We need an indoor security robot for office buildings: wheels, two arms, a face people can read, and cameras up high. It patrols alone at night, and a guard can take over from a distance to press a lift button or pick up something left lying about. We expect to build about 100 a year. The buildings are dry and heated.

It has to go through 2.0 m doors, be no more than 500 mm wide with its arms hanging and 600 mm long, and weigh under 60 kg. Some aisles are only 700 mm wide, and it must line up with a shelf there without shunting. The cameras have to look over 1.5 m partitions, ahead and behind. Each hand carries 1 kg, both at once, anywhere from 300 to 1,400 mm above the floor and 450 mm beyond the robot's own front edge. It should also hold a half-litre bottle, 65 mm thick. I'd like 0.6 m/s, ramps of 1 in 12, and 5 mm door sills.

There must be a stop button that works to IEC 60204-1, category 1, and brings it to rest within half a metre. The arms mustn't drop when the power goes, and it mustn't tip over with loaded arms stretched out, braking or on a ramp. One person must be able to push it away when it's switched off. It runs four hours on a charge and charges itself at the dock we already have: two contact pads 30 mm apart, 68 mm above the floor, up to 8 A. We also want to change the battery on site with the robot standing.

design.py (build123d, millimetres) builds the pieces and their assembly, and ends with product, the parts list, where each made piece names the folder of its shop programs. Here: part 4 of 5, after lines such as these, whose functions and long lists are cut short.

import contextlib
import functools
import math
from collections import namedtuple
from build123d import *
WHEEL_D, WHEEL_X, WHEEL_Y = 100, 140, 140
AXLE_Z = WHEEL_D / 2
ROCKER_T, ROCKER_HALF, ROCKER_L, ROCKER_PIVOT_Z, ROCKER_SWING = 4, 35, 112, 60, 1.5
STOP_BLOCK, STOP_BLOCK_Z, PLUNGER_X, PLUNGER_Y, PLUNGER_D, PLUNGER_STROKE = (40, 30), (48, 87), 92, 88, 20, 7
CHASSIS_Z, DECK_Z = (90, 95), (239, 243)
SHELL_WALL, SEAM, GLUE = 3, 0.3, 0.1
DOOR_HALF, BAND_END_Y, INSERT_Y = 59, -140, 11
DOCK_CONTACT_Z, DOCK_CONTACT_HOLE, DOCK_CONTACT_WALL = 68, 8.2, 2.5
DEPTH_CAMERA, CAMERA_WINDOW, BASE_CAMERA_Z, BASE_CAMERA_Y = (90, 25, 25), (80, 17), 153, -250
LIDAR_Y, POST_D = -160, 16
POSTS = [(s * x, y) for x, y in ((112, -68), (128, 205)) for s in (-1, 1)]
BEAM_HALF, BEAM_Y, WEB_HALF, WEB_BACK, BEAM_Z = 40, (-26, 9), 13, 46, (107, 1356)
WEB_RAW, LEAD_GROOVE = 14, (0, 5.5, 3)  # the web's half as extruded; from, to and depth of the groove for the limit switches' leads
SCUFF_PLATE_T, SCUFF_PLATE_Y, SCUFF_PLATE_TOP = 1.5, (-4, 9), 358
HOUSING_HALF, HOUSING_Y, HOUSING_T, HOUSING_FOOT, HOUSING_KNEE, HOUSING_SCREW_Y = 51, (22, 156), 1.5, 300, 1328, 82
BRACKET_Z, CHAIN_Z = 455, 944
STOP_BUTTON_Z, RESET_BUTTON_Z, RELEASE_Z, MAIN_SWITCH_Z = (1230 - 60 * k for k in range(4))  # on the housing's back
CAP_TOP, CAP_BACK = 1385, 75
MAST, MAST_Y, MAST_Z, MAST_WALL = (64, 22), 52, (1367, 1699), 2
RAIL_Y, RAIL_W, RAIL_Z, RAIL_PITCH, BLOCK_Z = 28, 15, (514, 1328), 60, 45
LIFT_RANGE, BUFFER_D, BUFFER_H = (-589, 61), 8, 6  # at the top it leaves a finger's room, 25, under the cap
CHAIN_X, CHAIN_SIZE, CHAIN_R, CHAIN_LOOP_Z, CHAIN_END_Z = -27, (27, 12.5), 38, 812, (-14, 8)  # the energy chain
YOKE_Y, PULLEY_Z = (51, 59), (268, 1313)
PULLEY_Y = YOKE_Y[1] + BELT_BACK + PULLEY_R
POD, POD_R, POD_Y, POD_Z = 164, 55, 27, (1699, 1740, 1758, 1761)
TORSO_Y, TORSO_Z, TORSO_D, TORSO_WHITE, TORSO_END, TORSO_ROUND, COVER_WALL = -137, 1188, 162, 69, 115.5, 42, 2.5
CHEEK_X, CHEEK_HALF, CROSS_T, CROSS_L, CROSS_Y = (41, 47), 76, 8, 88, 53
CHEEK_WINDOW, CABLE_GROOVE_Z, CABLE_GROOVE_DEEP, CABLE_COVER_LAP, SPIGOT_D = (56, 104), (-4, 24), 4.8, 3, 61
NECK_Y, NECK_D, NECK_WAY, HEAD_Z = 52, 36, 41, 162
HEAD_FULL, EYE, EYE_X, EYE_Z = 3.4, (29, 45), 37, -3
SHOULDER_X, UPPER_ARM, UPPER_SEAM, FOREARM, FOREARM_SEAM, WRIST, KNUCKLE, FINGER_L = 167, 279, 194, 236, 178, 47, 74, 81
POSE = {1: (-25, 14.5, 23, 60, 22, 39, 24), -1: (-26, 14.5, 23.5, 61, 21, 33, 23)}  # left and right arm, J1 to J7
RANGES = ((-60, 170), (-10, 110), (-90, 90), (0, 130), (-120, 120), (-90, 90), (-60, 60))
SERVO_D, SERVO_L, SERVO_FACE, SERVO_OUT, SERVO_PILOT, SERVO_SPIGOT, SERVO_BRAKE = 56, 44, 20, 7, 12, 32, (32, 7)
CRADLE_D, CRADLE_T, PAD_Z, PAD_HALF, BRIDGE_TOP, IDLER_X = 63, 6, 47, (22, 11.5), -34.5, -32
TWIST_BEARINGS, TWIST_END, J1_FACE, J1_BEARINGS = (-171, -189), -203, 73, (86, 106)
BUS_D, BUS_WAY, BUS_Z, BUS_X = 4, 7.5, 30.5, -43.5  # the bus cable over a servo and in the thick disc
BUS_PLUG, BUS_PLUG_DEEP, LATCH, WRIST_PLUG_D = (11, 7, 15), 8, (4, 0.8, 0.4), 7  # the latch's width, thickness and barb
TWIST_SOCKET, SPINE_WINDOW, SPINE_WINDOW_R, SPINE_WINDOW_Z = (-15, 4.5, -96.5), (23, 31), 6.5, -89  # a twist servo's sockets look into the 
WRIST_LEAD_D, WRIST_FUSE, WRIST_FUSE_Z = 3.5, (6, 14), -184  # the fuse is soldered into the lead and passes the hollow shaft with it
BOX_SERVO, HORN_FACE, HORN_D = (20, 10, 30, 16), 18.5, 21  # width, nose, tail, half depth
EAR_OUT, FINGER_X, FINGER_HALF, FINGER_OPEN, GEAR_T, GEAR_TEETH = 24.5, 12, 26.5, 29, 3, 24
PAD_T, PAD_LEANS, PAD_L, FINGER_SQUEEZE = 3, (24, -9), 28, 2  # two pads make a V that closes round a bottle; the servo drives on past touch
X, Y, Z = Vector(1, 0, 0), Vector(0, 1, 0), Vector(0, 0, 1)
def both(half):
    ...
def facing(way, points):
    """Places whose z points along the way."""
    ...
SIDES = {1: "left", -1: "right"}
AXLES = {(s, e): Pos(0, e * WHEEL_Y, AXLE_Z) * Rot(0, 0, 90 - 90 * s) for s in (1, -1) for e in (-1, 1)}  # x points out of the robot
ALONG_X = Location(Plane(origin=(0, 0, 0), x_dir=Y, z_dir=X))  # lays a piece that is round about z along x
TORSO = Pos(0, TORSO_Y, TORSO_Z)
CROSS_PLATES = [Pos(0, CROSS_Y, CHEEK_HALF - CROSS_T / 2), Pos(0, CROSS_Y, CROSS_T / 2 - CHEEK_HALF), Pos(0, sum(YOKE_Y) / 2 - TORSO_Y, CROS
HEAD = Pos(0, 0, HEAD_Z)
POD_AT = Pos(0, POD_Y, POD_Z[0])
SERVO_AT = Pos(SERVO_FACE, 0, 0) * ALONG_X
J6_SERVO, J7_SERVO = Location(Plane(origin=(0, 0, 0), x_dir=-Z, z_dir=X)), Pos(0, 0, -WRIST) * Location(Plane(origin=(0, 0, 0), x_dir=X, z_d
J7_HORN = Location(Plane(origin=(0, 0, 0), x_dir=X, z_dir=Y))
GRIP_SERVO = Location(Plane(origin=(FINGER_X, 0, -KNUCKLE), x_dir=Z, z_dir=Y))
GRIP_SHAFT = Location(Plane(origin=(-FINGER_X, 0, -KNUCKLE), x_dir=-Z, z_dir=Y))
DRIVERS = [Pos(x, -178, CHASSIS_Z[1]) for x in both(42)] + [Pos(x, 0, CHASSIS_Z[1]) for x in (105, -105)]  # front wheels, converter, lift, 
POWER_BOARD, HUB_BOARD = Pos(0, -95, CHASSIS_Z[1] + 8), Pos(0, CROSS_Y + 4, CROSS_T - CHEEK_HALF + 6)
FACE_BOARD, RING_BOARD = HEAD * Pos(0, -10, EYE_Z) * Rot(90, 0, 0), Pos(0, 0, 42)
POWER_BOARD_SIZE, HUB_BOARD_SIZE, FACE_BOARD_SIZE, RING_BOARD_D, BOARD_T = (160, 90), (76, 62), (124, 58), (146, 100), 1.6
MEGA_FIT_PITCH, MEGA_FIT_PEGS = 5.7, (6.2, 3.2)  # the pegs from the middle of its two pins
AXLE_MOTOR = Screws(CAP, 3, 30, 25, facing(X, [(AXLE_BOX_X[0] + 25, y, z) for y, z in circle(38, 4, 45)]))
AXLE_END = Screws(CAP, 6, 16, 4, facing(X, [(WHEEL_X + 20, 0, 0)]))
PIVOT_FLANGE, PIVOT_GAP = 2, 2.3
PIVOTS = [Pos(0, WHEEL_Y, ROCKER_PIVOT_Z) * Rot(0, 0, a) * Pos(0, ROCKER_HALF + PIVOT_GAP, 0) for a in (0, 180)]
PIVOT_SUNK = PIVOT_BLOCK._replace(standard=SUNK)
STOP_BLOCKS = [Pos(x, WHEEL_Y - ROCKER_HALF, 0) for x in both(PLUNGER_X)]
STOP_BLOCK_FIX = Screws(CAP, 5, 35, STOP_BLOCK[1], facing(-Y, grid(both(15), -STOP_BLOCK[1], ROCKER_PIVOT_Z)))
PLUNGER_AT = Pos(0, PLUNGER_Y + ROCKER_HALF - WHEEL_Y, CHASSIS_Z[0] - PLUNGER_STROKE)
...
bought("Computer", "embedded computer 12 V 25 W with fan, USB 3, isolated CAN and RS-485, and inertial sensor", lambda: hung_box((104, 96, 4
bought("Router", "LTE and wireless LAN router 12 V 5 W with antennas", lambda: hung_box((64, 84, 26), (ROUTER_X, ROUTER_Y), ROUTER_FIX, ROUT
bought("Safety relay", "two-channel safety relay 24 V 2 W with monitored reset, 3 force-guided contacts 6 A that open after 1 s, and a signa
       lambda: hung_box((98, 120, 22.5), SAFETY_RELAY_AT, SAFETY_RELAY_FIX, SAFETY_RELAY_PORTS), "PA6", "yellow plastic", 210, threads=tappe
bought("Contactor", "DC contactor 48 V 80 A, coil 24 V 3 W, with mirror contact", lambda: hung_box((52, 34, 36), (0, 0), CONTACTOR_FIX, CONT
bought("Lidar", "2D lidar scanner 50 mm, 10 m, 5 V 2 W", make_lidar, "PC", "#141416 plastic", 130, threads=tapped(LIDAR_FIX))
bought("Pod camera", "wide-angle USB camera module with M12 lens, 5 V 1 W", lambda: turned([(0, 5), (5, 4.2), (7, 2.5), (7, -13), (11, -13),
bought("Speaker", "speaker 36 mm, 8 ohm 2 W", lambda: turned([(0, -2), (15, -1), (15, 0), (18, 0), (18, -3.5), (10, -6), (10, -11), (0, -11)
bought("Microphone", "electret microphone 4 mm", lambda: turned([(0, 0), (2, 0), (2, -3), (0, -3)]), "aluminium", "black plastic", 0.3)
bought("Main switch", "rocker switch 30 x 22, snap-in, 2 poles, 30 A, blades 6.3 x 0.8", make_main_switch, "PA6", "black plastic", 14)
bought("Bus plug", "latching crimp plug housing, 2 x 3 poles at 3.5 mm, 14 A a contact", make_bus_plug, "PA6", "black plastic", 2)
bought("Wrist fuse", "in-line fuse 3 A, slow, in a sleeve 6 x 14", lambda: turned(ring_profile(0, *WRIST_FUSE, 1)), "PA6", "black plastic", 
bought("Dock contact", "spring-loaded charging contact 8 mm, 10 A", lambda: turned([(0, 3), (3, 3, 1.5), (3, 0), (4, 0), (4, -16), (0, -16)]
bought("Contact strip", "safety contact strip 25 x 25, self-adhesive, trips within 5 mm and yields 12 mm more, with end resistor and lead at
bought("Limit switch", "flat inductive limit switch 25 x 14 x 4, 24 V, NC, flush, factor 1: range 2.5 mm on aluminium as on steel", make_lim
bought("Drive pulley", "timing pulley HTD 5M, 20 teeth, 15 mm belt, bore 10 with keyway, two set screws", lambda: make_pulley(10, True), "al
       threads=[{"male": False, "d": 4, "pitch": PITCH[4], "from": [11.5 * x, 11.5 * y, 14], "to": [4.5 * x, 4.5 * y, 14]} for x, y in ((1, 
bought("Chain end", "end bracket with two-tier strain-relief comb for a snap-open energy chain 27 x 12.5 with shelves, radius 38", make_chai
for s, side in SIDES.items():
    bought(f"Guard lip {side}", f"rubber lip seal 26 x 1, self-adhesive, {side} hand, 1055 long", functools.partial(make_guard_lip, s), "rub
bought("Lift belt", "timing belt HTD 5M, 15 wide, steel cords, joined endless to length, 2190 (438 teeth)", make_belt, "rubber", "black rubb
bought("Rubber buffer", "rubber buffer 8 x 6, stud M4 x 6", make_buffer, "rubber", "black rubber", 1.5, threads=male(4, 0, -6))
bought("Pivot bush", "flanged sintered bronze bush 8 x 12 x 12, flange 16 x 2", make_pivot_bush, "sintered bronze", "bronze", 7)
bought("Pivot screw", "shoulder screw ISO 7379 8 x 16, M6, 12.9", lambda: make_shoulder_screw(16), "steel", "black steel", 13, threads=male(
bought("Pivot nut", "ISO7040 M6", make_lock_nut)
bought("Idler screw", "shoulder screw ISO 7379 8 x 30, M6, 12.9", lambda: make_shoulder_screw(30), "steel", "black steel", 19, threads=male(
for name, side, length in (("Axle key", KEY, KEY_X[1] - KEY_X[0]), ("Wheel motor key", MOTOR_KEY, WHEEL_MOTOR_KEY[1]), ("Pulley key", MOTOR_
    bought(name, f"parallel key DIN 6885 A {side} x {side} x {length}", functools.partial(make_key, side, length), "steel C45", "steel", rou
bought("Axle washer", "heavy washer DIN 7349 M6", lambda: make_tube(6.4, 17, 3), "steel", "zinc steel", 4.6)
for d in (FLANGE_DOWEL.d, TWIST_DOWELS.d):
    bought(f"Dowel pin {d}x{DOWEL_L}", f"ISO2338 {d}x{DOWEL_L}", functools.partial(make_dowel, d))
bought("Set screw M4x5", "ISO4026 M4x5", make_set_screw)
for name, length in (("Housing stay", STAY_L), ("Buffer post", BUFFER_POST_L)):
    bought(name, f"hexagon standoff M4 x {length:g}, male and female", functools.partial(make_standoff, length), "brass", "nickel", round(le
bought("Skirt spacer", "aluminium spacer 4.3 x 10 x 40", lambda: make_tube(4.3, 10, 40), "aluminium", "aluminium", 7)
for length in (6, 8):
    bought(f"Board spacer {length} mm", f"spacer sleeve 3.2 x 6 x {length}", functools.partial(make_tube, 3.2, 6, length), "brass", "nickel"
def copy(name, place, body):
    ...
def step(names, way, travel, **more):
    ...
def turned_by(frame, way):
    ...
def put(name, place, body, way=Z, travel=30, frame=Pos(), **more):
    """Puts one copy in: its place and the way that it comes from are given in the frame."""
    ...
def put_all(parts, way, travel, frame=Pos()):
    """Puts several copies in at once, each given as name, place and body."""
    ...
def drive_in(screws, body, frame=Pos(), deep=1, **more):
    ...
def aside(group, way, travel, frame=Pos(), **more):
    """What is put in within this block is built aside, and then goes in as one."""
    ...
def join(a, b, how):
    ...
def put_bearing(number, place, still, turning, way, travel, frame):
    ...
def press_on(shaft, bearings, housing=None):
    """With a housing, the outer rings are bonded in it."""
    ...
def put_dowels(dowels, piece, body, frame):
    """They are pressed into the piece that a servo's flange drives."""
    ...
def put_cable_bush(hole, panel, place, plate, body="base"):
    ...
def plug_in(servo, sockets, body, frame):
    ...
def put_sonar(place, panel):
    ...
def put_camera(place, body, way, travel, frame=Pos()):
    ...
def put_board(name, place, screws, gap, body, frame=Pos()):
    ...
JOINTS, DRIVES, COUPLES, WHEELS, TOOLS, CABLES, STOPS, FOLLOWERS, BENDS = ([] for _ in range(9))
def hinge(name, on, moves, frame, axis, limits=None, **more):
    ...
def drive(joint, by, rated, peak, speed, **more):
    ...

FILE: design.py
def wheel_drive(s, e, body):
    frame, name = AXLES[s, e], f"{'front' if e < 0 else 'rear'} {'left' if s > 0 else 'right'} wheel"
    side = "left" if s * e < 0 else "right"
    with aside(name + " drive", -Z, 60):
        put("Axle housing", Pos(), body, frame=frame)
        with aside(name + " axle", -X, 72, frame):
            axle = put("Axle", ALONG_X, name, frame=frame)
            press_on(axle, [put_bearing(number, Pos(x, 0, 0) * ALONG_X, body, name, way, travel, frame) for (number, x), way, travel in zip(AXLE_BEARINGS.items(), (-X, X), (9, 53))])
        with aside(name + " motor", -X, 18, frame):
            motor = put_all([("Wheel motor", AXLE_MOTOR_AT * Rot(0, 0, 45 - 45 * s * e), body), ("Wheel motor shaft", AXLE_MOTOR_AT, name)], Z, 10, frame)
            put("Wheel motor key", WHEEL_MOTOR_KEY[0], name, X, 5, frame * AXLE_MOTOR_AT)
        drive_in(AXLE_MOTOR, body, frame)
        put("Axle key", Pos(sum(KEY_X) / 2, 0, KEY_FLOOR), name, Z, 6, frame)
        _, rollers = put_all([(f"Mecanum wheel {part} {side}", Pos(WHEEL_X, 0, 0), name) for part in ("hub", "rollers")], X, 50, frame)
        put("Axle washer", Pos(AXLE_TIP + 1, 0, 0) * ALONG_X, name, X, 10, frame)
        drive_in(AXLE_END, name, frame)
    hinge(name, body, name, frame * Pos(WHEEL_X, 0, 0), X * s)
    drive(name, motor, 2.5, 4, 810, brake=True)
    WHEELS.append([name, rollers])


def build_base():
    chassis = put("Chassis plate", Pos(), "base")
    for at in CHASSIS_WAYS:
        put_cable_bush(18, 5, Pos(*at, CHASSIS_Z[1]), chassis)
    put_cable_bush(12, 5, Pos(*DOCK_WAY, CHASSIS_Z[0]) * Rot(180, 0, 0), chassis)
    put("Column foot", Pos(), "base")
    drive_in(FOOT, "base")
    put_all([("Deck post", Pos(x, y, CHASSIS_Z[1]), "base") for x, y in POSTS], Z, 20)
    drive_in(POST_FOOT, "base")
    put("Axle beam", Pos(), "base", -Z)
    for s in (1, -1):
        wheel_drive(s, -1, "base")
    drive_in(FRONT_AXLE_SCREWS, "base")
    with aside("rear axle", -Z, 60):
        put("Rocker", AXLES[1, 1], "rocker")
        for k, place in enumerate(PIVOTS):
            with aside(f"pivot {k + 1}", Y, 20, place):
                pivot = put("Pivot block", Pos(), "base", frame=place)
                join(put("Pivot bush", Pos(0, -PIVOT_FLANGE, 0) * Rot(-90, 0, 0), "base", -Y, 15, place), pivot, "press")
            put("Pivot screw", Pos(0, 16 - PIVOT_GAP, 0) * Rot(-90, 0, 0), "rocker", Y, 28, place)
            put("Pivot nut", Pos(0, -PIVOT_GAP - ROCKER_T, 0) * Rot(90, 0, 0), "rocker", -Y, 8, place)
        for s in (1, -1):
            wheel_drive(s, 1, "rocker")
        drive_in(REAR_AXLE_SCREWS, "rocker")
        for place, s in zip(STOP_BLOCKS, (-1, 1)):
            name = f"{SIDES[s]} plunger"
            STOPS.append({"joint": "rocker", "at": -s * ROCKER_SWING, "between": [put("Stop block", place, "rocker", -Y, 10), chassis]})
            drive_in(STOP_BLOCK_FIX, "rocker", place)
            body, pin = put_all([("Rocker plunger", place * PLUNGER_AT, "rocker"), ("Rocker plunger pin", place * PLUNGER_AT, name)], -Z, 45)
            JOINTS.append({"name": name, "type": "slide", "on": "rocker", "moves": name, "at": list((place * PLUNGER_AT).position), "axis": [0, 0, 1], "range": (-PLUNGER_STROKE, 0)})
            STOPS.extend({"joint": name, "at": at, "between": [pin, body]} for at in (-PLUNGER_STROKE, 0))
            FOLLOWERS.append({"joint": name, "between": [pin, chassis], "toward": 1})
    drive_in(PIVOT_SUNK.at(*PIVOTS), "base")
    put("Counterweight", Pos(), "base", Y, 50)
    drive_in(COUNTERWEIGHT_FIX, "base")
    JOINTS.insert(0, {"name": "rocker", "type": "hinge", "on": "base", "moves": "rocker", "at": [0, WHEEL_Y, ROCKER_PIVOT_Z], "axis": [0, 1, 0], "range": both(ROCKER_SWING), "holds_by": "load"})
    for name, place in zip(("Wheel driver", "Converter", "Lift driver", "Wheel driver"), DRIVERS):
        put(name, place, "base")
    drive_in(DRIVER_FIX.at(*DRIVERS), "base")
    put_board("Power board", POWER_BOARD, POWER_BOARD_FIX, 8, "base")
    with aside("front", -Y, 50):
        door = put("Front door", Pos(), "base")
        put_camera(BASE_CAMERA, "base", Z, 60)
        with aside("band", -Y, 40):
            band = put("Sensor band", Pos(), "base")
            for place in FRONT_SONARS:
                put_sonar(place, band)
            join(put("Camera bezel", Pos(), "base", -Y, 6), band, "glue")
    join(band, door, "glue")
    with aside("dock", -Z, 45):
        dock = put("Dock plate", Pos(), "base")
        for place in DOCK_CONTACTS:
            join(put("Dock contact", place, "base", -Y, 22), dock, "glue")
    drive_in(FRONT_DOOR_FIX, "base")
    drive_in(WING_FIX, "base")
    with aside("deck", Z, 80):
        deck = put("Deck", Pos(), "base")
        for x, y, d in DECK_WAYS:
            put_cable_bush(d, 4, Pos(x, y, DECK_Z[1]), deck)
        put("Shoulder cover", Pos(), "base", -Z)
        drive_in(SHOULDER_FIX, "base")
        for name, screws in (("Lidar", LIDAR_FIX), ("Computer", COMPUTER_FIX), ("Router", ROUTER_FIX), ("Safety relay", SAFETY_RELAY_FIX)):
            put(name, Pos(), "base", -Z, 50)
            drive_in(screws, "base")
        put_all([("Contactor", place, "base") for place in CONTACTORS], -Z, 50)
        drive_in(CONTACTOR_FIX.at(*CONTACTORS), "base")
        put("Chain post", Pos(), "base")
        drive_in(CHAIN_POST_FIX[0], "base")
        put_all([(name, Pos(), "base") for name in pairs("Slot wall")], Z, 25)
        drive_in(SLOT_WALL_SCREWS, "base")
        with aside("lift drive", Z, 30):
            put("Motor plate", Pos(), "base")
            motor = put_all([("Lift motor", LIFT_MOTOR, "base"), ("Lift motor shaft", LIFT_MOTOR, "drive pulley")], X, 42)
            drive_in(LIFT_MOTOR_FIX, "base", LIFT_MOTOR)
            put("Pulley key", LIFT_MOTOR_KEY[0], "drive pulley", X, 5, LIFT_MOTOR)
            pulley = put("Drive pulley", LIFT_MOTOR * Pos(0, 0, MOTOR_PLATE_X[1]), "drive pulley", -X, 30)
            for way, head in ((X, 11.2), (Y, 10)):  # one on the key, one on the shaft
                put("Set screw M4x5", facing(way, [way * head + Z * (MOTOR_PLATE_X[1] + 14)])[0], "drive pulley", way, 12, LIFT_MOTOR)
        drive_in(MOTOR_PLATE_DECK, "base")
    drive_in(POST_TOP, "base")
    return motor, pulley


def build_column(motor, pulley):
    with aside("column", Z, 200):
        beam = put("Column beam", Pos(), "base")
        join(put("Front strip", Pos(), "base", -Y, 5), beam, "glue")  # adhesive tape
        for s in (1, -1):
            join(put("Scuff plate", Pos(s * (BEAM_HALF + GLUE + SCUFF_PLATE_T / 2), 0, 0), "base", X * s, 5), beam, "glue")
            _, *blocks = put_all([("Lift rail", RAILS[s], "base")] + [("Lift rail block", place, "torso") for place in BLOCKS[s]], X * s, 30)
            drive_in(RAIL_FIX._replace(places=RAIL_FIX.places[:10] + RAIL_FIX.places[11::2]), "base", RAILS[s], 6)
            drive_in(RAIL_FIX._replace(places=RAIL_FIX.places[10::2]), "base", RAILS[s], 6, aside={name: [0, 0, z] for name, z in zip(blocks, (-50, 55))})
        put_all([("Limit switch", place, "base") for place in LIMIT_SWITCHES], Y, 10)
        drive_in(LIMIT_FIX.at(*LIMIT_SWITCHES), "base")
        put_all([("Stop bar", Pos(), "base"), ("Housing bracket", Pos(), "base")], Y, 20)
        for screws in WEB_FIX.values():
            drive_in(screws, "base")
        buffers = put_all([("Rubber buffer", place, "base") for place in LIFT_BUFFERS], Z, 8)
    drive_in(BEAM_FOOT, "base")
    drive_in(MOTOR_PLATE_WEB, "base", deep=30)
    for s, side in SIDES.items():
        cheek = put(f"Carriage cheek {side}", TORSO, "torso", X * s, 20)
        screws = BLOCK_FIX.at(*BLOCKS[s])
        wiped = [name for name, place in zip(drive_in(screws, "torso"), screws.places) if place.position.Y < RAIL_Y]
        BENDS.extend([f"Guard lip {side}-1", name] for name in (cheek, *wiped))
    cover = put("Cable cover", TORSO, "torso", -X, 5)
    join(cover, cheek, "glue")  # adhesive tape
    BENDS.append(["Guard lip right-1", cover])
    with aside("carriage floor", -Z, 30):
        put("Cross plate", CROSS_PLATES[1], "torso", frame=TORSO)
        put_board("Hub board", HUB_BOARD, HUB_BOARD_FIX, 6, "torso", TORSO)
    yoke = put("Cross plate", CROSS_PLATES[2], "torso", Y, 20, TORSO)
    for s in (1, -1):
        drive_in(CROSS_FIX[s].at(*CROSS_PLATES[1:]), "torso", TORSO)
    with aside("cap", Z, 70):
        put("Column cap", Pos(), "base")
        put_all([("Buffer post", place, "base") for place in BUFFER_POSTS], -Z, 8)
        buffers += put_all([("Rubber buffer", place * Pos(0, 0, BUFFER_POST_L), "base") for place in BUFFER_POSTS], -Z, 8)
    drive_in(CAP_FIX, "base")
    idler_at = Pos(0, PULLEY_Y, PULLEY_Z[1]) * ALONG_X
    with aside("idler", Y, 50):
        put("Idler fork", Pos(), "base")
        idler, _ = put_all([("Idler pulley", idler_at, "idler pulley"), ("Idler pulley bearings", idler_at * Pos(0, 0, -IDLER_SLOT), "base")], -Z, 40)
        put("Idler screw", idler_at * Pos(0, 0, IDLER_FORK_X[1]), "base", X, 45)
        put_all([("Housing stay", place, "base") for place in STAYS], Y, 8)
    drive_in(TENSION, "base")
    belt = put("Lift belt", Pos(0, PULLEY_Y, PULLEY_Z[0]), "base", None, in_place="wound")  # it is endless: laid round the slackened idler before that goes in, and slipped over the drive pulley
    clamp = put("Belt clamp", CROSS_PLATES[2], "torso", None, frame=TORSO, path=[[0, 8, 0], [70, 0, 0]])
    drive_in(CLAMP_FIX.at(CROSS_PLATES[2]), "torso", TORSO)
    put("Chain bracket", Pos(), "base", Y, 80)
    drive_in(CHAIN_POST_FIX[1], "base")
    for place, body in zip(CHAIN_ENDS, ("torso", "base")):
        put("Chain end", place, body, Y, 15)
        drive_in(CHAIN_END_FIX, body, place, 12)
    JOINTS.append({"name": "lift", "type": "slide", "on": "base", "moves": "torso", "at": [0, RAIL_Y, TORSO_Z], "axis": [0, 0, 1], "range": LIFT_RANGE,
                   "after": {"left shoulder pitch": 60, "right shoulder pitch": 60}})  # the arms are raised before the torso goes down
    hinge("drive pulley", "base", "drive pulley", Pos(0, PULLEY_Y, PULLEY_Z[0]), X)
    hinge("idler pulley", "base", "idler pulley", idler_at, Z)
    drive("lift", motor, 200, 300, 100, brake=True)
    COUPLES.append({"follows": "drive pulley", "drive": "lift", "between": [pulley, clamp], "belt": belt})
    COUPLES.append({"follows": "idler pulley", "drive": "drive pulley", "between": [idler, pulley], "belt": belt})
    STOPS.extend([{"joint": "lift", "at": LIFT_RANGE[0], "between": [yoke, buffers[0]]}, {"joint": "lift", "at": LIFT_RANGE[1], "between": [cheek, buffers[2]]}])


def build_housing():
    put("Mast", Pos(), "base", Z, 25)
    drive_in(MAST_FOOT, "base", deep=CAP_BACK - MAST_Y + MAST[1] / 2)
    with aside("rear housing", Y, 140):
        sides = {-1: put("Rear housing", Pos(), "base"), 1: put("Housing side", Pos(), "base", -Y, 10)}
        join(*sides.values(), "weld")
        for place, parts, nut in zip(BUTTONS, (["Stop button body", "Stop button head"], ["Reset button"], ["Brake release switch"]), ("Stop button nut", "Reset button nut", "Brake release nut")):
            put_all([(name, place, "base") for name in parts], Y, 50)
            put(nut, place * Pos(0, 0, -HOUSING_T - 6), "base", -Y, 48)
        join(put("Main switch", MAIN_SWITCH, "base", Y, 35), sides[-1], "snap")
    for screws in (*HOUSING_SIDE.values(), HOUSING_BACK):
        drive_in(screws, "base")
    for s, side in sides.items():
        join(put(f"Guard lip {SIDES[s]}", Pos(), "base", None, path=[[0, -16, 0], [s * 20, 0, 0]]), side, "glue")


def arm_frames(s):
    q = POSE[s]
    j1 = TORSO * Rot(-q[0], 0, 0)
    centre = j1 * Pos(s * SHOULDER_X, 0, 0)
    j2 = centre * Location(Plane(origin=(0, 0, 0), x_dir=-Y, z_dir=X * -s))
    upper = centre * Rot(0, -s * q[1], 0) * Rot(0, 0, -90)
    j4 = upper * Rot(0, 0, 180 - 90 * s - s * q[2]) * Pos(0, 0, -UPPER_ARM)
    fore = j4 * Rot(-s * q[3], 0, 0)
    j6 = fore * Rot(0, 0, -s * q[4]) * Pos(0, 0, -FOREARM)
    wrist = j6 * Rot(-s * q[5], 0, 0)
    return j2, upper, j4, fore, j6, wrist, wrist * Pos(0, 0, -WRIST) * Rot(0, q[6], 0)


AXES = ("shoulder pitch", "shoulder roll", "upper arm twist", "elbow", "forearm twist", "wrist bend", "wrist tilt")
RATINGS = ((16, 25, 60), (16, 25, 60), (8, 13, 90), (8, 12, 90), (2.5, 4, 120), (2.4, 4, 120), (2.4, 4, 120))
BRAKED = (0, 1, 3)  # the axes whose servos have a brake


def links(s):
    return ["torso"] + [f"{SIDES[s]} {link}" for link in ("shoulder", "upper arm", "elbow", "forearm", "wrist fork", "wrist", "hand")]


def axis(s, k, frame, way, servo):
    name = f"{SIDES[s]} {AXES[k]}"
    hinge(name, links(s)[k], links(s)[k + 1], frame, way, [v - POSE[s][k] for v in RANGES[k]])
    drive(name, servo, *RATINGS[k], **({"brake": True} if k in BRAKED else {}))


def build_shoulder_drive(s):
    still, turning = TORSO * J1_AT[s], arm_frames(s)[0] * J1_SHAFT_IN_JOINT
    link, case = links(s)[1], still * Pos(0, 0, J1_FACE) * SERVO_TURN[s]
    with aside(f"{SIDES[s]} shoulder drive", Z, 40, still):
        housing = put("Shoulder housing", Pos(), "torso", frame=still)
        servo = step([copy("Shoulder servo", case, "torso"), copy("Shoulder servo flange", turning * J1_FLANGE_AT, link)], X * -s, 40)
        drive_in(J1_CASE.at(Pos(0, 0, J1_FACE)), "torso", still)
        with aside(link + " shaft", Z, 40, still):
            shaft = put("Shoulder shaft", Pos(), link, frame=turning)
            put_dowels(FLANGE_DOWEL, shaft, link, turning * J1_FLANGE_AT)
            bearings = [put_bearing("6808", Pos(0, 0, J1_BEARINGS[1]), "torso", link, -Z, 38, still)]
            put("Shoulder spacer", Pos(0, 0, J1_BEARINGS[0] + 7), link, -Z, 31, still)
            press_on(shaft, bearings + [put_bearing("6808", Pos(0, 0, J1_BEARINGS[0]), "torso", link, -Z, 18, still)], housing)
        drive_in(J1_FLANGE.at(Pos(0, 0, J1_FACE)), link, turning)
    drive_in(J1_FIX, "torso", still)
    plug_in(servo, SERVO_SOCKETS[::s][:1], "torso", case)
    axis(s, 0, TORSO * Pos(s * J1_BEARINGS[1], 0, 0), -X, servo)


def build_torso():
    for s in (1, -1):
        build_shoulder_drive(s)
    with aside("chest", -Y, 130):
        put("Chest panel", Pos(), "torso", frame=TORSO)
        put_camera(CHEST_CAMERA, "torso", X, 120, TORSO)
    drive_in(CHEST_FIX, "torso", TORSO)
    with aside("carriage roof", Z, 20):
        roof = put("Cross plate", CROSS_PLATES[0], "torso", frame=TORSO)
        put_cable_bush(WAY_D, CROSS_T, TORSO * CROSS_PLATES[0] * Pos(*HEAD_WAY, -CROSS_T / 2) * Rot(180, 0, 0), roof, "torso")
    for s in (1, -1):
        drive_in(CROSS_FIX[s].at(CROSS_PLATES[0]), "torso", TORSO)
    for s in (1, -1):
        put("End ring", J1_AT[s], "torso", None, frame=TORSO, path=[[0, 2.8, 0], [s * 60, 0, 0]])
    put("Torso shell lower", Pos(), "torso", -Z, 90, TORSO)
    drive_in(BELLY_FIX, "torso", TORSO, 10)
    put("Torso shell upper", Pos(), "torso", Z, 85, TORSO)
    put("Neck", Pos(), "torso", Z, 20, TORSO)
    drive_in(NECK_FIX, "torso", TORSO)
    head = put("Head shell", HEAD, "torso", Z, 60, TORSO)
    drive_in(HEAD_FIX, "torso", TORSO)
    join(put("Speaker", SPEAKER, "torso", -Y, 110, TORSO * HEAD), head, "glue")
    put("Face board", FACE_BOARD, "torso", -Y, 30, TORSO)
    drive_in(FACE_FIX.at(FACE_BOARD), "torso", TORSO)
    with aside("visor", -Y, 20):
        visor = put("Visor", HEAD, "torso", frame=TORSO)
        with aside("face", Y, 30):
            mask = put("Face mask", HEAD, "torso", frame=TORSO)
            put_all([(name, HEAD, "torso") for name in ("Face display", "Face display lamps")], -Y, 12, TORSO)
            drive_in(DISPLAY_FIX, "torso", TORSO * HEAD)
            join(put("Microphone", MICROPHONE, "torso", Y, 12, TORSO * HEAD), mask, "glue")
        join(mask, visor, "glue")
    drive_in(VISOR_FIX, "torso", TORSO * HEAD, 80)

def build_limb(s, k, joint, link, twisted):
    """A bending joint with the link that it moves and the twist joint in that link; k counts the axes from 0."""
    still, turning, after = links(s)[k : k + 3]
    kind, cover, shell, twist, halves = (("Shoulder", "Shoulder cover", "Upper arm shell", "Upper twist", ("front", "rear")) if k == 1 else ("Elbow", "Elbow cover", "Forearm shell", "Forearm twist", ("outer", "inner")))
    put("Cradle", Pos(), still, -Z, 10, joint)
    drive_in(PAD_FIX, still, joint)
    servo = step([copy(f"{kind} servo", joint * SERVO_AT * SERVO_TURN[s], still), copy(f"{kind} servo flange", link * SERVO_AT, turning)], turned_by(joint, -X), 56)
    drive_in(SERVO_CASE.at(SERVO_AT), still, joint)
    for way, half in zip((1, -1), halves):
        put(f"{cover} {half} {SIDES[s]}", Pos(), still, X * way, 36, joint)
        drive_in(CORE_FIX[way], still, joint)
    with aside(turning, X, 66, link):
        spine = put("Spine", Pos(), turning, frame=link)
        motor = step([copy(f"{twist} servo", link * TWIST_AT, turning), copy(f"{twist} servo flange", twisted * TWIST_AT, after)], turned_by(link, Z), 102)
        drive_in(TWIST_CASE.at(TWIST_AT), turning, link)
        with aside(after + " shaft", -Z, 40, link):
            shaft = put(f"{twist} shaft", Pos(), after, frame=twisted)
            put_dowels(TWIST_DOWELS, shaft, after, twisted * TWIST_AT)
            bearings = [put_bearing("6805", Pos(0, 0, TWIST_BEARINGS[1]), turning, after, Z, 39, link)]
            put("Twist spacer", Pos(0, 0, TWIST_BEARINGS[1] + 7), after, Z, 32, link)
            press_on(shaft, bearings + [put_bearing("6805", Pos(0, 0, TWIST_BEARINGS[0]), turning, after, Z, 21, link)], spine)
        drive_in(TWIST_FLANGE.at(TWIST_AT), after, twisted)
        if k > 1:
            put("Wrist fuse", Pos(0, 0, WRIST_FUSE_Z), turning, -Z, 40, link)
        yoke = put("Drive yoke", Pos(), turning, Z, 20, link)
        drive_in(SPINE_FIX, turning, link)
        put_dowels(FLANGE_DOWEL, yoke, turning, link * SERVO_AT)
    drive_in(SERVO_FLANGE.at(SERVO_AT), turning, link)
    with aside(turning + " idler", -X, 10, link):
        cheek = put("Idler cheek", Pos(), turning, frame=link)
        outer, _ = put_bearing("6802", Pos(IDLER_X - 5, 0, 0) * ALONG_X, turning, still, X, 8, link)
    drive_in(IDLER_CHEEK_FIX, turning, link)
    join(outer, cheek, "press")
    plug_in(servo, SERVO_SOCKETS, still, joint * SERVO_AT * SERVO_TURN[s])
    plug_in(motor, TWIST_SOCKETS, turning, link * TWIST_AT)
    for way, half in zip((1, -1), halves):
        join(put(f"{shell} {half} {SIDES[s]}", Pos(), turning, X * way, 42, link), spine, "clamp")
    drive_in(SHELL_FIX, turning, link, 48)
    axis(s, k, joint, X * (s if k == 1 else -s), servo)
    axis(s, k + 1, link * Pos(0, 0, TWIST_BEARINGS[1]), Z * -s, motor)


def put_box_servo(name, case, horn, still, turning, way, travel):
    return step([copy(name, case, still), copy(name + " horn", horn, turning)], turned_by(case, way), travel)


def put_fork(name, horn, body, frame):
    """A fork with the plate that its driven ear takes from inside."""
    fork = put(name, Pos(), body, frame=frame)
    join(put("Horn plate", Pos(), body, -Z, 6, frame * horn), fork, "glue")


def put_bush(place, body):
    put("Idler bush", Pos(0, 0, -BOX_SERVO[3] - BUSH_L), body, -Z, 11, place)
    drive_in(BUSH_FIX, body, place)


def build_arm(s):
    j2, upper, j4, fore, j6, wrist, hand = arm_frames(s)
    fork_body, wrist_body, hand_body = links(s)[5:]
    fingers = [f"{SIDES[s]} {which} finger" for which in ("outer", "inner")]
    build_limb(s, 1, j2, upper, j4 * Pos(0, 0, UPPER_ARM))
    build_limb(s, 3, j4, fore, j6 * Pos(0, 0, FOREARM))
    with aside(fork_body, -Z, 28, j6):
        put_fork("Wrist fork", J6_SERVO, fork_body, j6)
    drive_in(CUFF_FIX, fork_body, j6)
    with aside(wrist_body, -Z, 40, wrist):
        put("Wrist block", Pos(), wrist_body, frame=wrist)
        bend = put_box_servo("Wrist servo", wrist * J6_SERVO, j6 * J6_SERVO, wrist_body, fork_body, Z, 40)
        drive_in(BOX_SIDE.at(J6_SERVO), wrist_body, wrist)
        tilt = put_box_servo("Wrist servo", wrist * J7_SERVO, hand * J7_HORN, wrist_body, hand_body, Z, 36)
        drive_in(BOX_TAIL.at(J7_SERVO), wrist_body, wrist)
    drive_in(HORN_FIX.at(J6_SERVO), fork_body, j6)
    put_bush(wrist * J6_SERVO, wrist_body)
    put("Wrist cap", Pos(), fork_body, X, 8, j6)
    drive_in(WRIST_CAP_FIX, fork_body, j6, 2 * EAR_OUT)
    with aside(hand_body, -Z, 40, hand):
        put_fork("Palm", J7_HORN, hand_body, hand)
        grip = put_box_servo("Gripper servo", hand * GRIP_SERVO, hand * GRIP_SERVO, hand_body, fingers[0], Z, 36)
        drive_in(PALM_SIDE.at(GRIP_SERVO), hand_body, hand)
        put("Finger shaft", Pos(), fingers[1], Z, 36, hand * GRIP_SHAFT)
        gears = []
        for body, pivot, side in zip(fingers, (GRIP_SERVO, GRIP_SHAFT), (1, -1)):
            gears.append(put("Finger gear", Pos(0, 0, HORN_FACE) * Rot(0, 0, GEAR_PHASE), body, Z, 8, hand * pivot))
        for body, pivot, side in zip(fingers, (GRIP_SERVO, GRIP_SHAFT), (1, -1)):
            place = hand * Pos(side * FINGER_X, 0, -KNUCKLE) * Rot(0, 0, 90 - 90 * side)
            with aside(body, -Z, 30, hand):
                finger = put("Finger", Pos(), body, frame=place)
                for at in PADS[::-1]:
                    pad = put("Finger pad", at, body, -X, 8, place)
                    join(pad, finger, "glue")
            drive_in(FINGER_FIX.at(pivot), body, hand)
            put_bush(hand * pivot, hand_body if side > 0 else body)
    drive_in(HORN_FIX.at(J7_HORN), hand_body, hand)
    put_bush(wrist * J7_SERVO, wrist_body)
    axis(s, 5, j6, X * -s, bend[::-1])
    axis(s, 6, hand, Y, tilt)
    gripper = f"{SIDES[s]} gripper"
    hinge(gripper, hand_body, fingers[0], hand * GRIP_SERVO, -Z, (-FINGER_SQUEEZE, FINGER_OPEN))
    hinge(fingers[1], hand_body, fingers[1], hand * GRIP_SHAFT, Z)
    drive(gripper, grip, 2.4, 4, 30)
    COUPLES.append({"follows": fingers[1], "drive": gripper, "ratio": 1, "between": gears[::-1]})
    TOOLS.append({"on": pad, "at": [round(v, 1) for v in (hand * Pos(0, 0, 2 - KNUCKLE - FINGER_L)).position], "payload_kg": 1})


def build_covers():
    with aside("pod", Z, 32):
        bowl = put("Pod bowl", POD_AT, "base")
        for place in POD_CAMERAS:
            join(put("Pod camera", Pos(), "base", -Z, 22, POD_AT * place), bowl, "glue")
        put("Ring board", POD_AT * RING_BOARD, "base", Z, 22)
        drive_in(RING_FIX.at(RING_BOARD), "base", POD_AT)
        put("Light ring", POD_AT, "base", Z, 22)
        with aside("lid", Z, 25):
            put("Pod lid", POD_AT, "base")
            put("Beacon", POD_AT * Pos(0, 0, POD_TOP[3]), "base", Z, 24)
            put("Beacon nut", POD_AT * Pos(0, 0, POD_TOP[2] - 6), "base", -Z, 22)
        drive_in(LID_FIX, "base", POD_AT)
    drive_in(MAST_TOP, "base")
    for k, (cover, rib) in enumerate((("Top cover", "Front rib"), ("Rear panel", "Rear rib"))):
        with aside(cover.lower(), None, 0, path=[[0, 0, 45], [0, (-200, 20)[k], 0]]):
            join(put(cover, Pos(), "base"), put(rib, Pos(), "base", -Z, 100), "glue")
        drive_in(RIB_FIX[k], "base", deep=(45, 8)[k])
    for s, side in SIDES.items():
        frame = Rot(0, 0, 90 - 90 * s)
        with aside(f"{side} flank", X * s, 130):
            shell = put(f"Side shell {side}", Pos(), "base")
            join(put("Shell lug", frame, "base", X * -s, 40), shell, "glue")
            join(put(f"Corner lug {side}", Pos(), "base", Vector(-s, -1).normalized(), 40), shell, "glue")
            with aside(f"{side} insert", X * -s, 20):
                insert = put("Side insert", Pos(0, INSERT_Y, 0) * frame, "base")
                put_sonar(Pos(0, INSERT_Y, 0) * frame * SIDE_SONAR, insert)
            join(insert, shell, "glue")
            put_sonar(REAR_SONARS[s], shell)
        drive_in(LUG_FIX, "base", frame)
        drive_in(CORNER_FIX[s], "base")
    put_all([("Skirt spacer", Pos(0, 0, SHELL_WALL) * Pos(place.position), "base") for place in SKIRT_FIX.places], -Z, 10)
    put("Skirt", Pos(), "base", -Z, 60)
    for screws in (SKIRT_FIX, SKIRT_REAR_FIX):
        drive_in(screws, "base")
    with aside("battery", Y, 200):  # it goes in and out through the rear door while the robot stands
        put("Battery", Pos(), "base")
        put("Battery plate", Pos(), "base", Y, 22)
        drive_in(BATTERY_FIX, "base")
    drive_in(BATTERY_PLATE_FIX, "base")
    with aside("rear door", Y, 40):
        door = put("Rear door", Pos(), "base")
        join(put("Contact strip", Pos(), "base", Y, 10), door, "glue")
    drive_in(REAR_DOOR_FIX, "base", deep=10)


build_column(*build_base())
build_housing()
build_torso()
for side in SIDES:
    build_arm(side)
build_covers()


def on_both_arms(moves):
    return {f"{side} {name}": value for side in SIDES.values() for name, value in moves.items()}


def copies(name):
    shape = SHAPES[name]()
    return [place * shape for place in COPIES[name]]


# Rails
#   Battery, 25.6 V 30 Ah, its BMS cuts at 60 A. It has a fused outlet for the drives (9 mm lead, 2 x 6 mm2) and one for the controls (6 mm lead, 2 x 1.5 mm2).
#   Drive rail, 25.6 V, through two contactors in series to the power board: 33 A with every motor at its rating, 55 A with all at their peak, 4 A mean.
#     Its outlets are fused at 10 A (each wheel driver), 7.5 A (lift driver) and 15 A (each arm).
#   Control rail, 25.6 V, through a 15 A fuse and the main switch (6 mm lead, 4 x 0.75 mm2, two cores each way, flag terminals): the converter, and behind a 3 A fuse the safety relay, the contactors' coils and a 5 V 1 A regulator for the controller and the sonars.
#     Nothing else feeds it, so the main switch drops the contactors too.
#   Release rail, 25.6 V, from ahead of the main switch through a 2 A fuse to the brake release switch (4 mm lead): 0.6 A for the wheels' brakes, 1.2 A for those of lift and arms.
#   12 V 8 A from the isolated converter, never cut by the stop button: computer, and from it router, lidar, cameras, head and mast.
#   The dock contacts charge at up to 8 A through a fuse and a MOSFET that works as a diode (0.2 W), so they are dead until the dock feeds them.
#   Each of these leads has a plug of its own kind on the power board, so that none can be swapped: battery XT30 (15 A), main switch four-pole Mini-Fit (2 x 9 A),
#     converter two-pole Mini-Fit (9 A), dock JST VH (10 A).
# Stop circuit, category 1 of IEC 60204-1
#   Both NC contacts of the stop button and the reset button: safety relay, 5 mm cable. Its signal contact is wired to the quick-stop inputs of the wheel and lift drivers, and to the controller,
#     which tells the computer over CAN to halt the arms: all drives ramp to rest at once, the wheels within 0.31 m.
#   After 1 s two of its contacts drop the contactors and the third opens the precharge; the brakes of wheels, lift, shoulders and elbows close.
#   The lift driver and all servos short their windings without power, and gears of 150:1 to 600:1 let twist, wrist and gripper sink only slowly.
#   Releasing the button starts nothing. On reset, if both mirror contacts are shut, the controller fires the precharge: a MOSFET charges the drive rail (5 mF, 1.6 J) through 4.7 ohms and a diode,
#     and shuts again by itself after 0.25 s. The controller lets the contactors close only if the rail has come up.
# Brake release, which needs neither main switch, safety relay nor controller
#   Turned to the left it latches and opens the wheels' brakes, so that the robot can be pushed; each holds 1 N m at the wheel, and a ramp of 1 in 12 asks for 0.6. The controller then keeps the contactors open.
#   Held to the right it opens those of lift, shoulders and elbows, which sink slowly on their shorted windings and can be raised by hand.
#   The robot shuts down with a tenth of its charge left for this; with a dead pack, 24 V on the dock contacts feeds the release.
# Loads
#   Wheel motors, 2.4 A rated and 4 A peak each, with Hall encoders and brakes: front and rear wheel driver, 5 mm motor cables.
#   Lift motor, 5 A peak, with encoder and brake: lift driver, 6 mm cable. Both limit switches: inputs of the lift driver; their leads lie in a groove of the column's web.
#   Drivers: 7 mm cables from the power board, 2 x 1.5 mm2, CAN, release and quick stop.
#   Arms, 8 servos a side, each with its driver and encoder, 10.4 A rated and 17 A peak an arm: two fine-stranded single cores of 2.5 mm2 each to the hub board, on Mega-Fit plugs (23 A).
#     One round data cable carries RS-485 and release for both.
#     From the hub board 4 mm bus cables, 2 x 1 mm2 in ETFE, RS-485 and release: one to the shoulder pitch servo (2.4 A rated, 5 A fuse, Micro-Fit),
#     one from servo to servo down the arm (8 A rated, 13 A peak, 10 A fuse), from an XT30 (15 A, 30 A peak) through bus plugs of 14 A.
#     The lead to wrist and gripper (1.8 A rated, 2.9 A peak) has a 3 A fuse of its own for their small round plugs of 4 A.
#   Chest camera: its own shielded USB 3 cable from the computer.
#   Head: a shielded USB cable, 5 V 1.5 A, to the face board's controller, which carries the display's frames and the sound of speaker and microphone.
#   The torso's seven cables are all round, 3.8 thick. They lie in two tiers of the energy chain, bent to 9 diameters at least, and are tied to the combs of both its ends.
#   Seven sonars: two chains from the front one, on the power board's I2C bus; the controller passes their ranges on over CAN.
#   Contact strip: 2.5 mm cable with a plug behind the rear door, to the controller. If its loop is shorted or broken, the controller opens the line to the drivers' quick-stop inputs.
#     Once the wheels stand it closes the line again, and the computer drives only forward until the strip is free; no reset is needed.
#   Ring light, beacon and both pod cameras: ring board, 5 mm mast cable from the computer. The computer's fan is its own.
POWER_PORTS = {"rear wheels": (-58, 36), "front wheels": (-41, 36), "right": (-20, 36), "left": (2, 36), "data": (15, 23), "lift": (24, 36), "drive": (56, 32), "battery": (-72, -14), "switch": (-50, -14),
               "release": (-71, 25), "strip": (-72, 5), "safety": (-22, -4), "contactors": (72, -27), "dock": (-30, -36), "sonars": (8, -39), "computer": (30, -38), "converter": (50, -36)}
HUB_PORTS = {"data": (-32, -12)} | {f"{side} {name}": (s * x, y) for s, side in SIDES.items() for name, x, y in (("inlet", 10.5, 13), ("arm", 6, -10), ("bus", 6, -21), ("shoulder", 19, -8))}
FACE_PORTS = {"computer": (0, 0), "speaker": (22, 23), "microphone": (22, -22), "display": (-25, -18), "display supply": (-2, -20)}
RING_PORTS = {"mast": (-22, 56), "front camera": (25, -55), "rear camera": (25, 55), "beacon": (-60, 0)}
TORSO_CABLE_D, CHAIN_LANE, CHAIN_TIERS, GROOVE_LANE = 3.8, 4.4, (8.5, 4), 4  # the tiers from the fixed end's floor: the supply's cores lie in the outer one
RISER_Y, RISER_PITCH, FAN_Y = 233, 5, (214, 203)  # behind the shoulder axis: the tiers rise ahead of the chain bracket, and fan into the groove only ahead of its arm
TORSO_CABLES = [("right", 0, 0), ("right", 0, 1), ("left", 0, 2), ("left", 0, 3), ("data", 1, 0), ("chest camera", 1, 1), ("head", 1, 2)]  # with tier and lane


def run(d, *legs):
    """A cable's way along corners, each rounded to three diameters or to a radius after its x, y and z. A leg is a body, a frame and points in that frame."""
    corners = [(body, (frame * Pos(*point[:3])).position, max([3.02 * d, *point[3:]])) for body, frame, *points in legs for point in map(tuple, points)]
    runs = [(b[1] - a[1]).normalized() for a, b in zip(corners, corners[1:])]
    through = [(*corners[0][:2], runs[0])]
    for (body, point, radius), before, after in zip(corners[1:], runs, runs[1:]):
        reach = radius * math.tan(math.radians(before.get_angle(after)) / 2)
        for spot, way in ((point - before * reach, before), (point + after * reach, after)):
            if (spot - through[-1][1]).dot(way) > 0.5:
                through.append((body, spot, way))
    if (corners[-1][1] - through[-1][1]).length > 0.5:
        through.append((*corners[-1][:2], runs[-1]))
    return [[body, [round(v, 2) for v in spot], [round(v, 4) for v in way]] for body, spot, way in through]


def cable(d, *legs, bow_to=None, finish="black rubber"):
    """With bow_to, it hangs in a free bow from the end of its legs to the start of that one."""
    CABLES.append({"d": d, "finish": finish, "through": run(d, *legs) + (run(d, bow_to) if bow_to else [])})


def in_base(*points):
    return "base", Pos(), *points


def in_torso(*points):
    return "torso", TORSO, *points


def rising(board, port, height):
    """Two points, from a socket on a board straight up from it."""
    return [(board * Pos(*port, BOARD_T + z)).position for z in (0.5, height)]


def from_power(port, height):
    return rising(POWER_BOARD, POWER_PORTS[port], height)


def from_hub(port, height):
    return rising(HUB_BOARD, HUB_PORTS[port], height)


def to_driver(k, x, side, height):
    """Two points, down into a terminal block of a driver."""
    return [(DRIVERS[k] * Pos(x, side * 27, z)).position for z in (height, 14)]


def out_of(port, reach):
    """Two points, from a socket straight out of it."""
    return [(port * Pos(0, 0, z)).position for z in (0, reach)]


def from_computer(port, reach):
    return out_of(COMPUTER_PORTS[port], reach)

def wire_base():
    (main_in, coil_in, main_on, coil_on), (main_from, coil_from, main_out, _) = [[place * port for port in CONTACTOR_PORTS] for place in CONTACTORS]
    cable(9, in_base(*out_of(TERMINALS[1], 39), *out_of(main_out, 42)[::-1]), finish="red rubber")
    cable(9, in_base(*out_of(main_from, 30), (84, 85, 217), (84, 60, 217), *out_of(main_on, 30)[::-1]), finish="red rubber")
    cable(9, in_base(*out_of(main_in, 35), *from_power("drive", 55)[::-1]), finish="red rubber")
    cable(4, in_base(*from_power("contactors", 55), *out_of(coil_in, 70)[::-1]), finish="yellow plastic")
    cable(4, in_base(*out_of(coil_on, 30), (98, 72, 218), *out_of(coil_from, 45)[::-1]), finish="yellow plastic")
    cable(6, in_base(*out_of(TERMINALS[0], 29), (-56, 60, 207), (-58, -30, 184), *from_power("battery", 68)[::-1]), finish="red rubber")
    cable(6, in_base(*from_power("safety", 84), (-48, -22, 190), *out_of(SAFETY_RELAY_PORTS[0], 75)[::-1]), finish="yellow plastic")
    cable(7, in_base(*from_power("front wheels", 50), *to_driver(0, 0, -1, 60)))
    cable(7, in_base(*from_power("converter", 50), *to_driver(1, 0, -1, 60)))
    cable(7, in_base(*from_power("lift", 40), *to_driver(2, -10, -1, 50)))
    cable(7, in_base(*from_power("rear wheels", 40), *to_driver(3, 10, -1, 50)))
    for s, lane in ((1, 3.5), (-1, -3.5)):
        front, rear = CHASSIS_WAYS
        socket_y, socket_z = WHEEL_Y - 15.6, AXLE_Z - 15.6
        cable(5, in_base((s * 16, -socket_y, socket_z), (s * 16, 12 - socket_y, socket_z - 6), (s * 16 - 14, -84 + 2 * lane, 42), (front[0] + lane, front[1] + lane, 60), (front[0] + lane, front[1] + lane, 132),
                         *to_driver(0, -12 + 1.5 * lane, 1, 37)))
        cable(5, ("rocker", Pos(), (s * 16, socket_y, socket_z), (s * 16, socket_y - 12, socket_z - 6), (s * 16 - 14, 80 - 2 * lane, 42)),
              in_base((rear[0] + lane, rear[1] + 1 - 1.2 * lane, 58 + lane), (rear[0] + lane, rear[1] + 1, 104), (rear[0] + lane, 32, 104)))
        cable(3, in_base((s * 15, -236, DOCK_CONTACT_Z), (s * 15, -221, DOCK_CONTACT_Z), (s * 2.5, DOCK_WAY[1], DOCK_CONTACT_Z), (s * 2.5, DOCK_WAY[1], 130), *[p + X * s * 2.5 for p in from_power("dock", 26)[::-1]]), finish="red rubber" if s < 0 else "black rubber")
    cable(6, in_base((111, 98, PULLEY_Z[0]), (111, 122, PULLEY_Z[0]), (111, 122, 212), (111, 62, 212), *to_driver(2, 6, 1, 55)))
    for place, x, end in zip(LIMIT_SWITCHES, (1.4, 4.1), (-9, -14)):
        z, laid = place.position.Z - 12.5, WEB_BACK - LEAD_GROOVE[2] / 2
        cable(2.5, in_base((1.4, 48, z), (1.4, 48, z - 4), (x, laid, z - 14), (x, laid, 230), (x, 66 - 2 * x, 210), (x, 66 - 2 * x, 135), *to_driver(2, end, 1, 40)), finish="grey plastic")
    cable(5, in_base(*from_computer("supply", 24), *to_driver(1, 16, 1, 85)))
    cable(5, in_base(*from_computer("board", 16), (68, -78, 176), *from_power("computer", 70)[::-1]), finish="blue plastic")
    cable(3.5, in_base(*from_computer("lidar", 14), (-66, LIDAR_Y, 222), (-28, LIDAR_Y, 222)), finish="grey plastic")
    cable(4, in_base(*from_computer("base camera", 28), (-80, -160, 196), (-32, -234, 196), (-32, -234, BASE_CAMERA_Z + 12.5)), finish="blue plastic")
    cable(4, in_base(*from_computer("router", 40), ROUTER_PORTS[0].position), finish="blue plastic")
    cable(2.5, in_base(*out_of(CONTACT_LEAD, -12), (-150, 215, 150), (-150, -90, 150), *from_power("strip", 45)[::-1]), finish="grey plastic")
    back = lambda place, x, deep: [(place * Pos(x, 0, -z)).position for z in (13, deep)]
    cable(3, in_base(*from_power("sonars", 78), *back(FRONT_SONARS[0], 0, 90)[::-1]), finish="grey plastic")
    for s, corner in zip((1, -1), FRONT_SONARS[1:]):
        side = Pos(0, INSERT_Y, 0) * Rot(0, 0, 90 - 90 * s) * SIDE_SONAR
        for a, b, deep in ((FRONT_SONARS[0], corner, 46), (corner, side, 32), (side, REAR_SONARS[s], 24)):
            cable(3, in_base(*back(a, s * 15, deep), *back(b, -s * 15, 30 if b is corner else 24)[::-1]), finish="grey plastic")


def wire_torso():
    low = CHAIN_LOOP_Z - CHAIN_R

    def loop(x, tier):
        """The corners of a way through the energy chain, at that height over its fixed end's floor."""
        fixed, radius = CHAIN_Y[1] + tier, CHAIN_R + tier - CHAIN_SIZE[1] / 2
        return [(x, y, low + CHAIN_R - radius, radius) for y in (fixed, fixed - 2 * radius)]

    middle = loop(CHAIN_X, CHAIN_SIZE[1] / 2)
    ends = [(*corner[:2], place.position.Z + CHAIN_END_Z[0]) for corner, place in zip(middle, CHAIN_ENDS[::-1])]
    cable(CHAIN_SIZE[1], in_base(ends[0], *middle), ("torso", Pos(), ends[1]), finish="black plastic")
    for k, (name, tier, lane) in enumerate(TORSO_CABLES):
        across, z, groove = CHAIN_LANE * (1.5 - lane), CABLE_GROOVE_Z[0] + GROOVE_LANE * (k + 0.5), CABLE_GROOVE_DEEP - CHEEK_X[1] - 2
        over_hub, pin = z - HUB_BOARD.position.Z - BOARD_T, Y * MEGA_FIT_PITCH * (lane % 2 - 0.5)
        if name in SIDES.values():
            start = [*[p + pin for p in from_power(name, 76 - 6 * lane)], (61 - 5 * lane, -50 + 2 * lane, 184 - 4 * lane), (61 - 5 * lane, 70, 204)]
            goal, finish = [p + pin for p in from_hub(f"{name} inlet", over_hub)[::-1]], ("red rubber", "black rubber")[lane % 2]
        elif name == "data":
            start, goal, finish = [*from_power(name, 84), (58, -56, 191), (58, 70, 213)], from_hub(name, over_hub)[::-1], "grey plastic"
        elif name == "chest camera":
            start, goal, finish = [*from_computer(name, 12), (64, 70, 209)], [(-22, 70, z), (-22, 40, 38), (-10, -10, 38), (37, -38, 38), (37, -38, 0), (37, -52, 0)], "blue plastic"
        else:
            plug = [(FACE_BOARD * Pos(x, 0, deep)).position for x, deep in ((40, -30), (40, -2.5), (0, -2.5))]
            start, goal, finish = [*from_computer(name, 17), (68, -48, 217), (68, 70, 217)], [(-10, 80, z), (0, NECK_WAY, 30), (0, NECK_WAY, HEAD_Z + EYE_Z), *plug], "blue plastic"
        x, under, over, back = CHAIN_X - across, tuple(start[-1])[2], CHAIN_Z + 36 + across, RISER_Y + RISER_PITCH * tier
        (_, fixed, *_), (_, moving, *_) = bend = loop(x, CHAIN_TIERS[tier])
        cable(TORSO_CABLE_D, in_base(*start, (-x, 110 + across / 2, under), (-x, fixed, under), (-x, fixed, over), (x, fixed, over), *bend),
              in_torso((x, moving - TORSO_Y, -48 - 4 * tier), (x, back, -25 - 4 * tier), (x, back, z), (x, FAN_Y[0], z), (groove, FAN_Y[1], z), (groove, 88, z), *goal), finish=finish)


def wire_column():
    stop, reset, release = [place.position.Z for place in BUTTONS]
    blades = MAIN_SWITCH * Pos(0, SWITCH_BLADES[1] + SWITCH_BLADE[1] / 2, -SWITCH_DEEP - SWITCH_BLADE[2] / 2)
    rise = lambda x: [(x, 110, 206), (x, SWITCH_LEADS_Y, 206), (x, SWITCH_LEADS_Y, CHAIN_Z + 50)]
    cable(6, in_base(*from_power("switch", 68), (-47, -30, 180), (-47, 60, 206), *rise(-2.5), blades.position - Z * 18, blades.position), finish="red rubber")
    cable(4, in_base(*from_power("release", 62), (-47, -20, 170), (-47, 45, 192), (-18, 66, 205), *rise(3.3), (24, 140, MAIN_SWITCH_Z - 20), (24, 120, release), (10.5, 120, release)), finish="grey plastic")
    cable(5, in_base(*out_of(SAFETY_RELAY_PORTS[1], 16), (15, 161, 214), (41, 150, 214), (41, 150, stop - 70), (30, 114, stop), (10.5, 114, stop)), finish="yellow plastic")
    cable(3, in_base((0, 125, stop - 11), (0, 125, reset + 11)), finish="yellow plastic")
    cable(5, in_base(*from_computer("mast", 16), (68, 112, 226), (43, 139, 220), (43, 139, 1310), (0, 103, 1360.5), (0, MAST_Y, 1360.5), (0, MAST_Y, POD_Z[0] + 12)),
          ("base", POD_AT * RING_BOARD, (*RING_PORTS["mast"], -15), (*RING_PORTS["mast"], -0.5)))
    under = lambda port, z: [(*RING_PORTS[port], -0.5), (*RING_PORTS[port], -z)]
    for place, port in zip(POD_CAMERAS, ("front camera", "rear camera")):
        cable(2.5, ("base", POD_AT * RING_BOARD, *under(port, 12)), ("base", POD_AT * place, (0, 0, -36), (0, 0, -17)))
    cable(2.5, ("base", POD_AT * RING_BOARD, *under("beacon", 16), (0, 0, -16), (0, 0, -2)))


def wire_head():
    behind = lambda port, z: [(*FACE_PORTS[port], -0.5), (*FACE_PORTS[port], -z)]
    cable(2, ("torso", TORSO * FACE_BOARD, *behind("speaker", 40)), ("torso", TORSO * HEAD * SPEAKER, (0, 0, -20), (0, 0, -11)))
    cable(1.5, ("torso", TORSO * FACE_BOARD, *behind("microphone", 12)), ("torso", TORSO * HEAD * MICROPHONE, (0, 0, -39), (0, 0, -3)))
    for (name, port), d, finish in zip(DISPLAY_PORTS.items(), (1, 2), ("grey plastic", "red plastic")):  # a ribbon and a pair
        cable(d, in_torso(*rising(FACE_BOARD, FACE_PORTS[name], 8)), ("torso", TORSO * HEAD, *out_of(port, 7)[::-1]), finish=finish)


def from_plug(socket, reach):
    """Two points, from a bus plug's back straight out from its socket."""
    return [(socket * Pos(0, 0, z)).position for z in (BUS_PLUG[2] - BUS_PLUG_DEEP, reach)]


def wire_arm(s):
    j2, upper, j4, fore, j6, wrist, hand = arm_frames(s)
    body, over_back = links(s), SERVO_FACE - SERVO_L - BUS_X
    inlet, outlet = [from_plug(SERVO_AT * SERVO_TURN[s] * socket, over_back) for socket in SERVO_SOCKETS[::s]]
    twist_inlet, twist_outlet = [from_plug(TWIST_AT * socket, TWIST_SOCKET[0] - BUS_X) for socket in TWIST_SOCKETS[::s]]
    onto_servo = [(0, 0, BUS_Z), (BUS_X, 0, BUS_Z), *inlet[::-1]]
    out_of_twist = [*twist_outlet, (BUS_X, twist_outlet[0].Y, -65.3), (0, 0, -86)]  # it loops in the bump, and comes back through the window into the funnel
    pitch = from_plug(J1_AT[s] * Pos(0, 0, J1_FACE) * SERVO_TURN[s] * SERVO_SOCKETS[::s][0], over_back)
    cable(BUS_D, in_torso(*from_hub(f"{SIDES[s]} shoulder", 20), (pitch[1].X, 49, -18), (pitch[1].X, 49, pitch[1].Z), *pitch[::-1]))
    cable(BUS_D, in_torso(*from_hub(f"{SIDES[s]} arm", 60.4), (s * 3.5, 0, 0)), (body[1], j2, *onto_servo))
    toward_axis = (Vector(BUS_X, -s * 2.5, 0) - outlet[1]).normalized()
    for k, joint, link in ((1, j2, upper), (3, j4, fore)):  # the onward lead crosses the joint's axis outside the idler cheek, and bows freely over 70 as the joint folds
        cable(BUS_D, (body[k], joint, *outlet, outlet[1] + toward_axis * 3.1 * BUS_D), bow_to=(body[k + 1], link, (BUS_X, s * 13, -54), *twist_inlet[::-1]))
    cable(BUS_D, (body[2], upper, *out_of_twist), (body[3], j4, *onto_servo))
    (x0, z0), (x1, z1) = WRIST_PORTS
    cable(BUS_D, (body[4], fore, *out_of_twist, (0, 0, WRIST_FUSE_Z + WRIST_FUSE[1])))
    cable(WRIST_LEAD_D, (body[4], fore, (0, 0, WRIST_FUSE_Z)), (body[5], j6, (0, 0, 21.5)), (body[6], wrist, (x0, s * 24, 21.5), (x0, s * 24, z0), (x0, s * 10, z0)), finish="white rubber")
    bend, tilt = out_of(J6_SERVO * TAIL_SOCKET, 13.5), out_of(J7_SERVO * TAIL_SOCKET, 15)
    cable(3, (body[6], wrist, *bend, (tilt[1].X, bend[1].Y, tilt[1].Z), *tilt[::-1]), finish="white rubber")  # round the block, clear of the fork's and the palm's ears
    cable(BUS_D, (body[6], wrist, (x1, s * 10, z1), (x1, s * 27, z1), (2, s * 50, -21), (0, s * 61, -45)), (body[7], hand, (-2, s * 55, -19), (-6, s * 42, -34), (-12, s * 20, -52), (-12, 0, -52), (2, 0, -52)))


wire_base()
wire_torso()
wire_column()
wire_head()
for side in SIDES:
    wire_arm(side)


if __name__ == "__main__":
    assembly = Compound(children=[
        *copies("Axle"),  # Axle
        *copies("Axle beam"),  # Axle beam
        *copies("Axle housing"),  # Axle housing
        *copies("Battery plate"),  # Battery plate
        *copies("Belt clamp"),  # Belt clamp
        *copies("Cable cover"),  # Cable cover
        *copies("Camera bezel"),  # Camera bezel
        *copies("Carriage cheek left"),  # Carriage cheek left
        *copies("Carriage cheek right"),  # Carriage cheek right
        *copies("Chain bracket"),  # Chain bracket
        *copies("Chain post"),  # Chain post
        *copies("Chassis plate"),  # Chassis plate
        *copies("Chest panel"),  # Chest panel
        *copies("Column beam"),  # Column beam
        *copies("Column cap"),  # Column cap
        *copies("Column foot"),  # Column foot
        *copies("Corner lug left"),  # Corner lug left
        *copies("Corner lug right"),  # Corner lug right
        *copies("Counterweight"),  # Counterweight
        *copies("Cradle"),  # Cradle
        *copies("Cross plate"),  # Cross plate
        *copies("Deck"),  # Deck
        *copies("Deck post"),  # Deck post
        *copies("Dock plate"),  # Dock plate
        *copies("Drive yoke"),  # Drive yoke
        *copies("Elbow cover inner left"),  # Elbow cover inner left
        *copies("Elbow cover inner right"),  # Elbow cover inner right
        *copies("Elbow cover outer left"),  # Elbow cover outer left
        *copies("Elbow cover outer right"),  # Elbow cover outer right
        *copies("End ring"),  # End ring
        *copies("Face board"),  # Face board
        *copies("Face mask"),  # Face mask
        *copies("Finger"),  # Finger
        *copies("Finger gear"),  # Finger gear
        *copies("Finger pad"),  # Finger pad
        *copies("Finger shaft"),  # Finger shaft
        *copies("Forearm shell inner left"),  # Forearm shell inner left
        *copies("Forearm shell inner right"),  # Forearm shell inner right
        *copies("Forearm shell outer left"),  # Forearm shell outer left
        *copies("Forearm shell outer right"),  # Forearm shell outer right
        *copies("Forearm twist shaft"),  # Forearm twist shaft
        *copies("Front door"),  # Front door
        *copies("Front rib"),  # Front rib
        *copies("Front strip"),  # Front strip
        *copies("Head shell"),  # Head shell
        *copies("Horn plate"),  # Horn plate
        *copies("Housing bracket"),  # Housing bracket
        *copies("Housing side"),  # Housing side
        *copies("Hub board"),  # Hub board
        *copies("Idler bush"),  # Idler bush
        *copies("Idler cheek"),  # Idler cheek
        *copies("Idler fork"),  # Idler fork
        *copies("Light ring"),  # Light ring
        *copies("Mast"),  # Mast
        *copies("Motor plate"),  # Motor plate
        *copies("Neck"),  # Neck
        *copies("Palm"),  # Palm
        *copies("Pivot block"),  # Pivot block
        *copies("Pod bowl"),  # Pod bowl
        *copies("Pod lid"),  # Pod lid
        *copies("Power board"),  # Power board
        *copies("Rear door"),  # Rear door
        *copies("Rear housing"),  # Rear housing
        *copies("Rear panel"),  # Rear panel
        *copies("Rear rib"),  # Rear rib
        *copies("Ring board"),  # Ring board
        *copies("Rocker"),  # Rocker
        *copies("Scuff plate"),  # Scuff plate
        *copies("Sensor band"),  # Sensor band
        *copies("Shell lug"),  # Shell lug
        *copies("Shoulder cover"),  # Shoulder cover
        *copies("Shoulder cover front left"),  # Shoulder cover front left
        *copies("Shoulder cover front right"),  # Shoulder cover front right
        *copies("Shoulder cover rear left"),  # Shoulder cover rear left
        *copies("Shoulder cover rear right"),  # Shoulder cover rear right
        *copies("Shoulder housing"),  # Shoulder housing
        *copies("Shoulder shaft"),  # Shoulder shaft
        *copies("Shoulder spacer"),  # Shoulder spacer
        *copies("Side insert"),  # Side insert
        *copies("Side shell left"),  # Side shell left
        *copies("Side shell right"),  # Side shell right
        *copies("Skirt"),  # Skirt
        *copies("Slot wall left"),  # Slot wall left
        *copies("Slot wall right"),  # Slot wall right
        *copies("Spine"),  # Spine
        *copies("Stop bar"),  # Stop bar
        *copies("Stop block"),  # Stop block
        *copies("Top cover"),  # Top cover
        *copies("Torso shell lower"),  # Torso shell lower
        *copies("Torso shell upper"),  # Torso shell upper
        *copies("Twist spacer"),  # Twist spacer
        *copies("Upper arm shell front left"),  # Upper arm shell front left
        *copies("Upper arm shell front right"),  # Upper arm shell front right
        *copies("Upper arm shell rear left"),  # Upper arm shell rear left
        *copies("Upper arm shell rear right"),  # Upper arm shell rear right
        *copies("Upper twist shaft"),  # Upper twist shaft
        *copies("Visor"),  # Visor
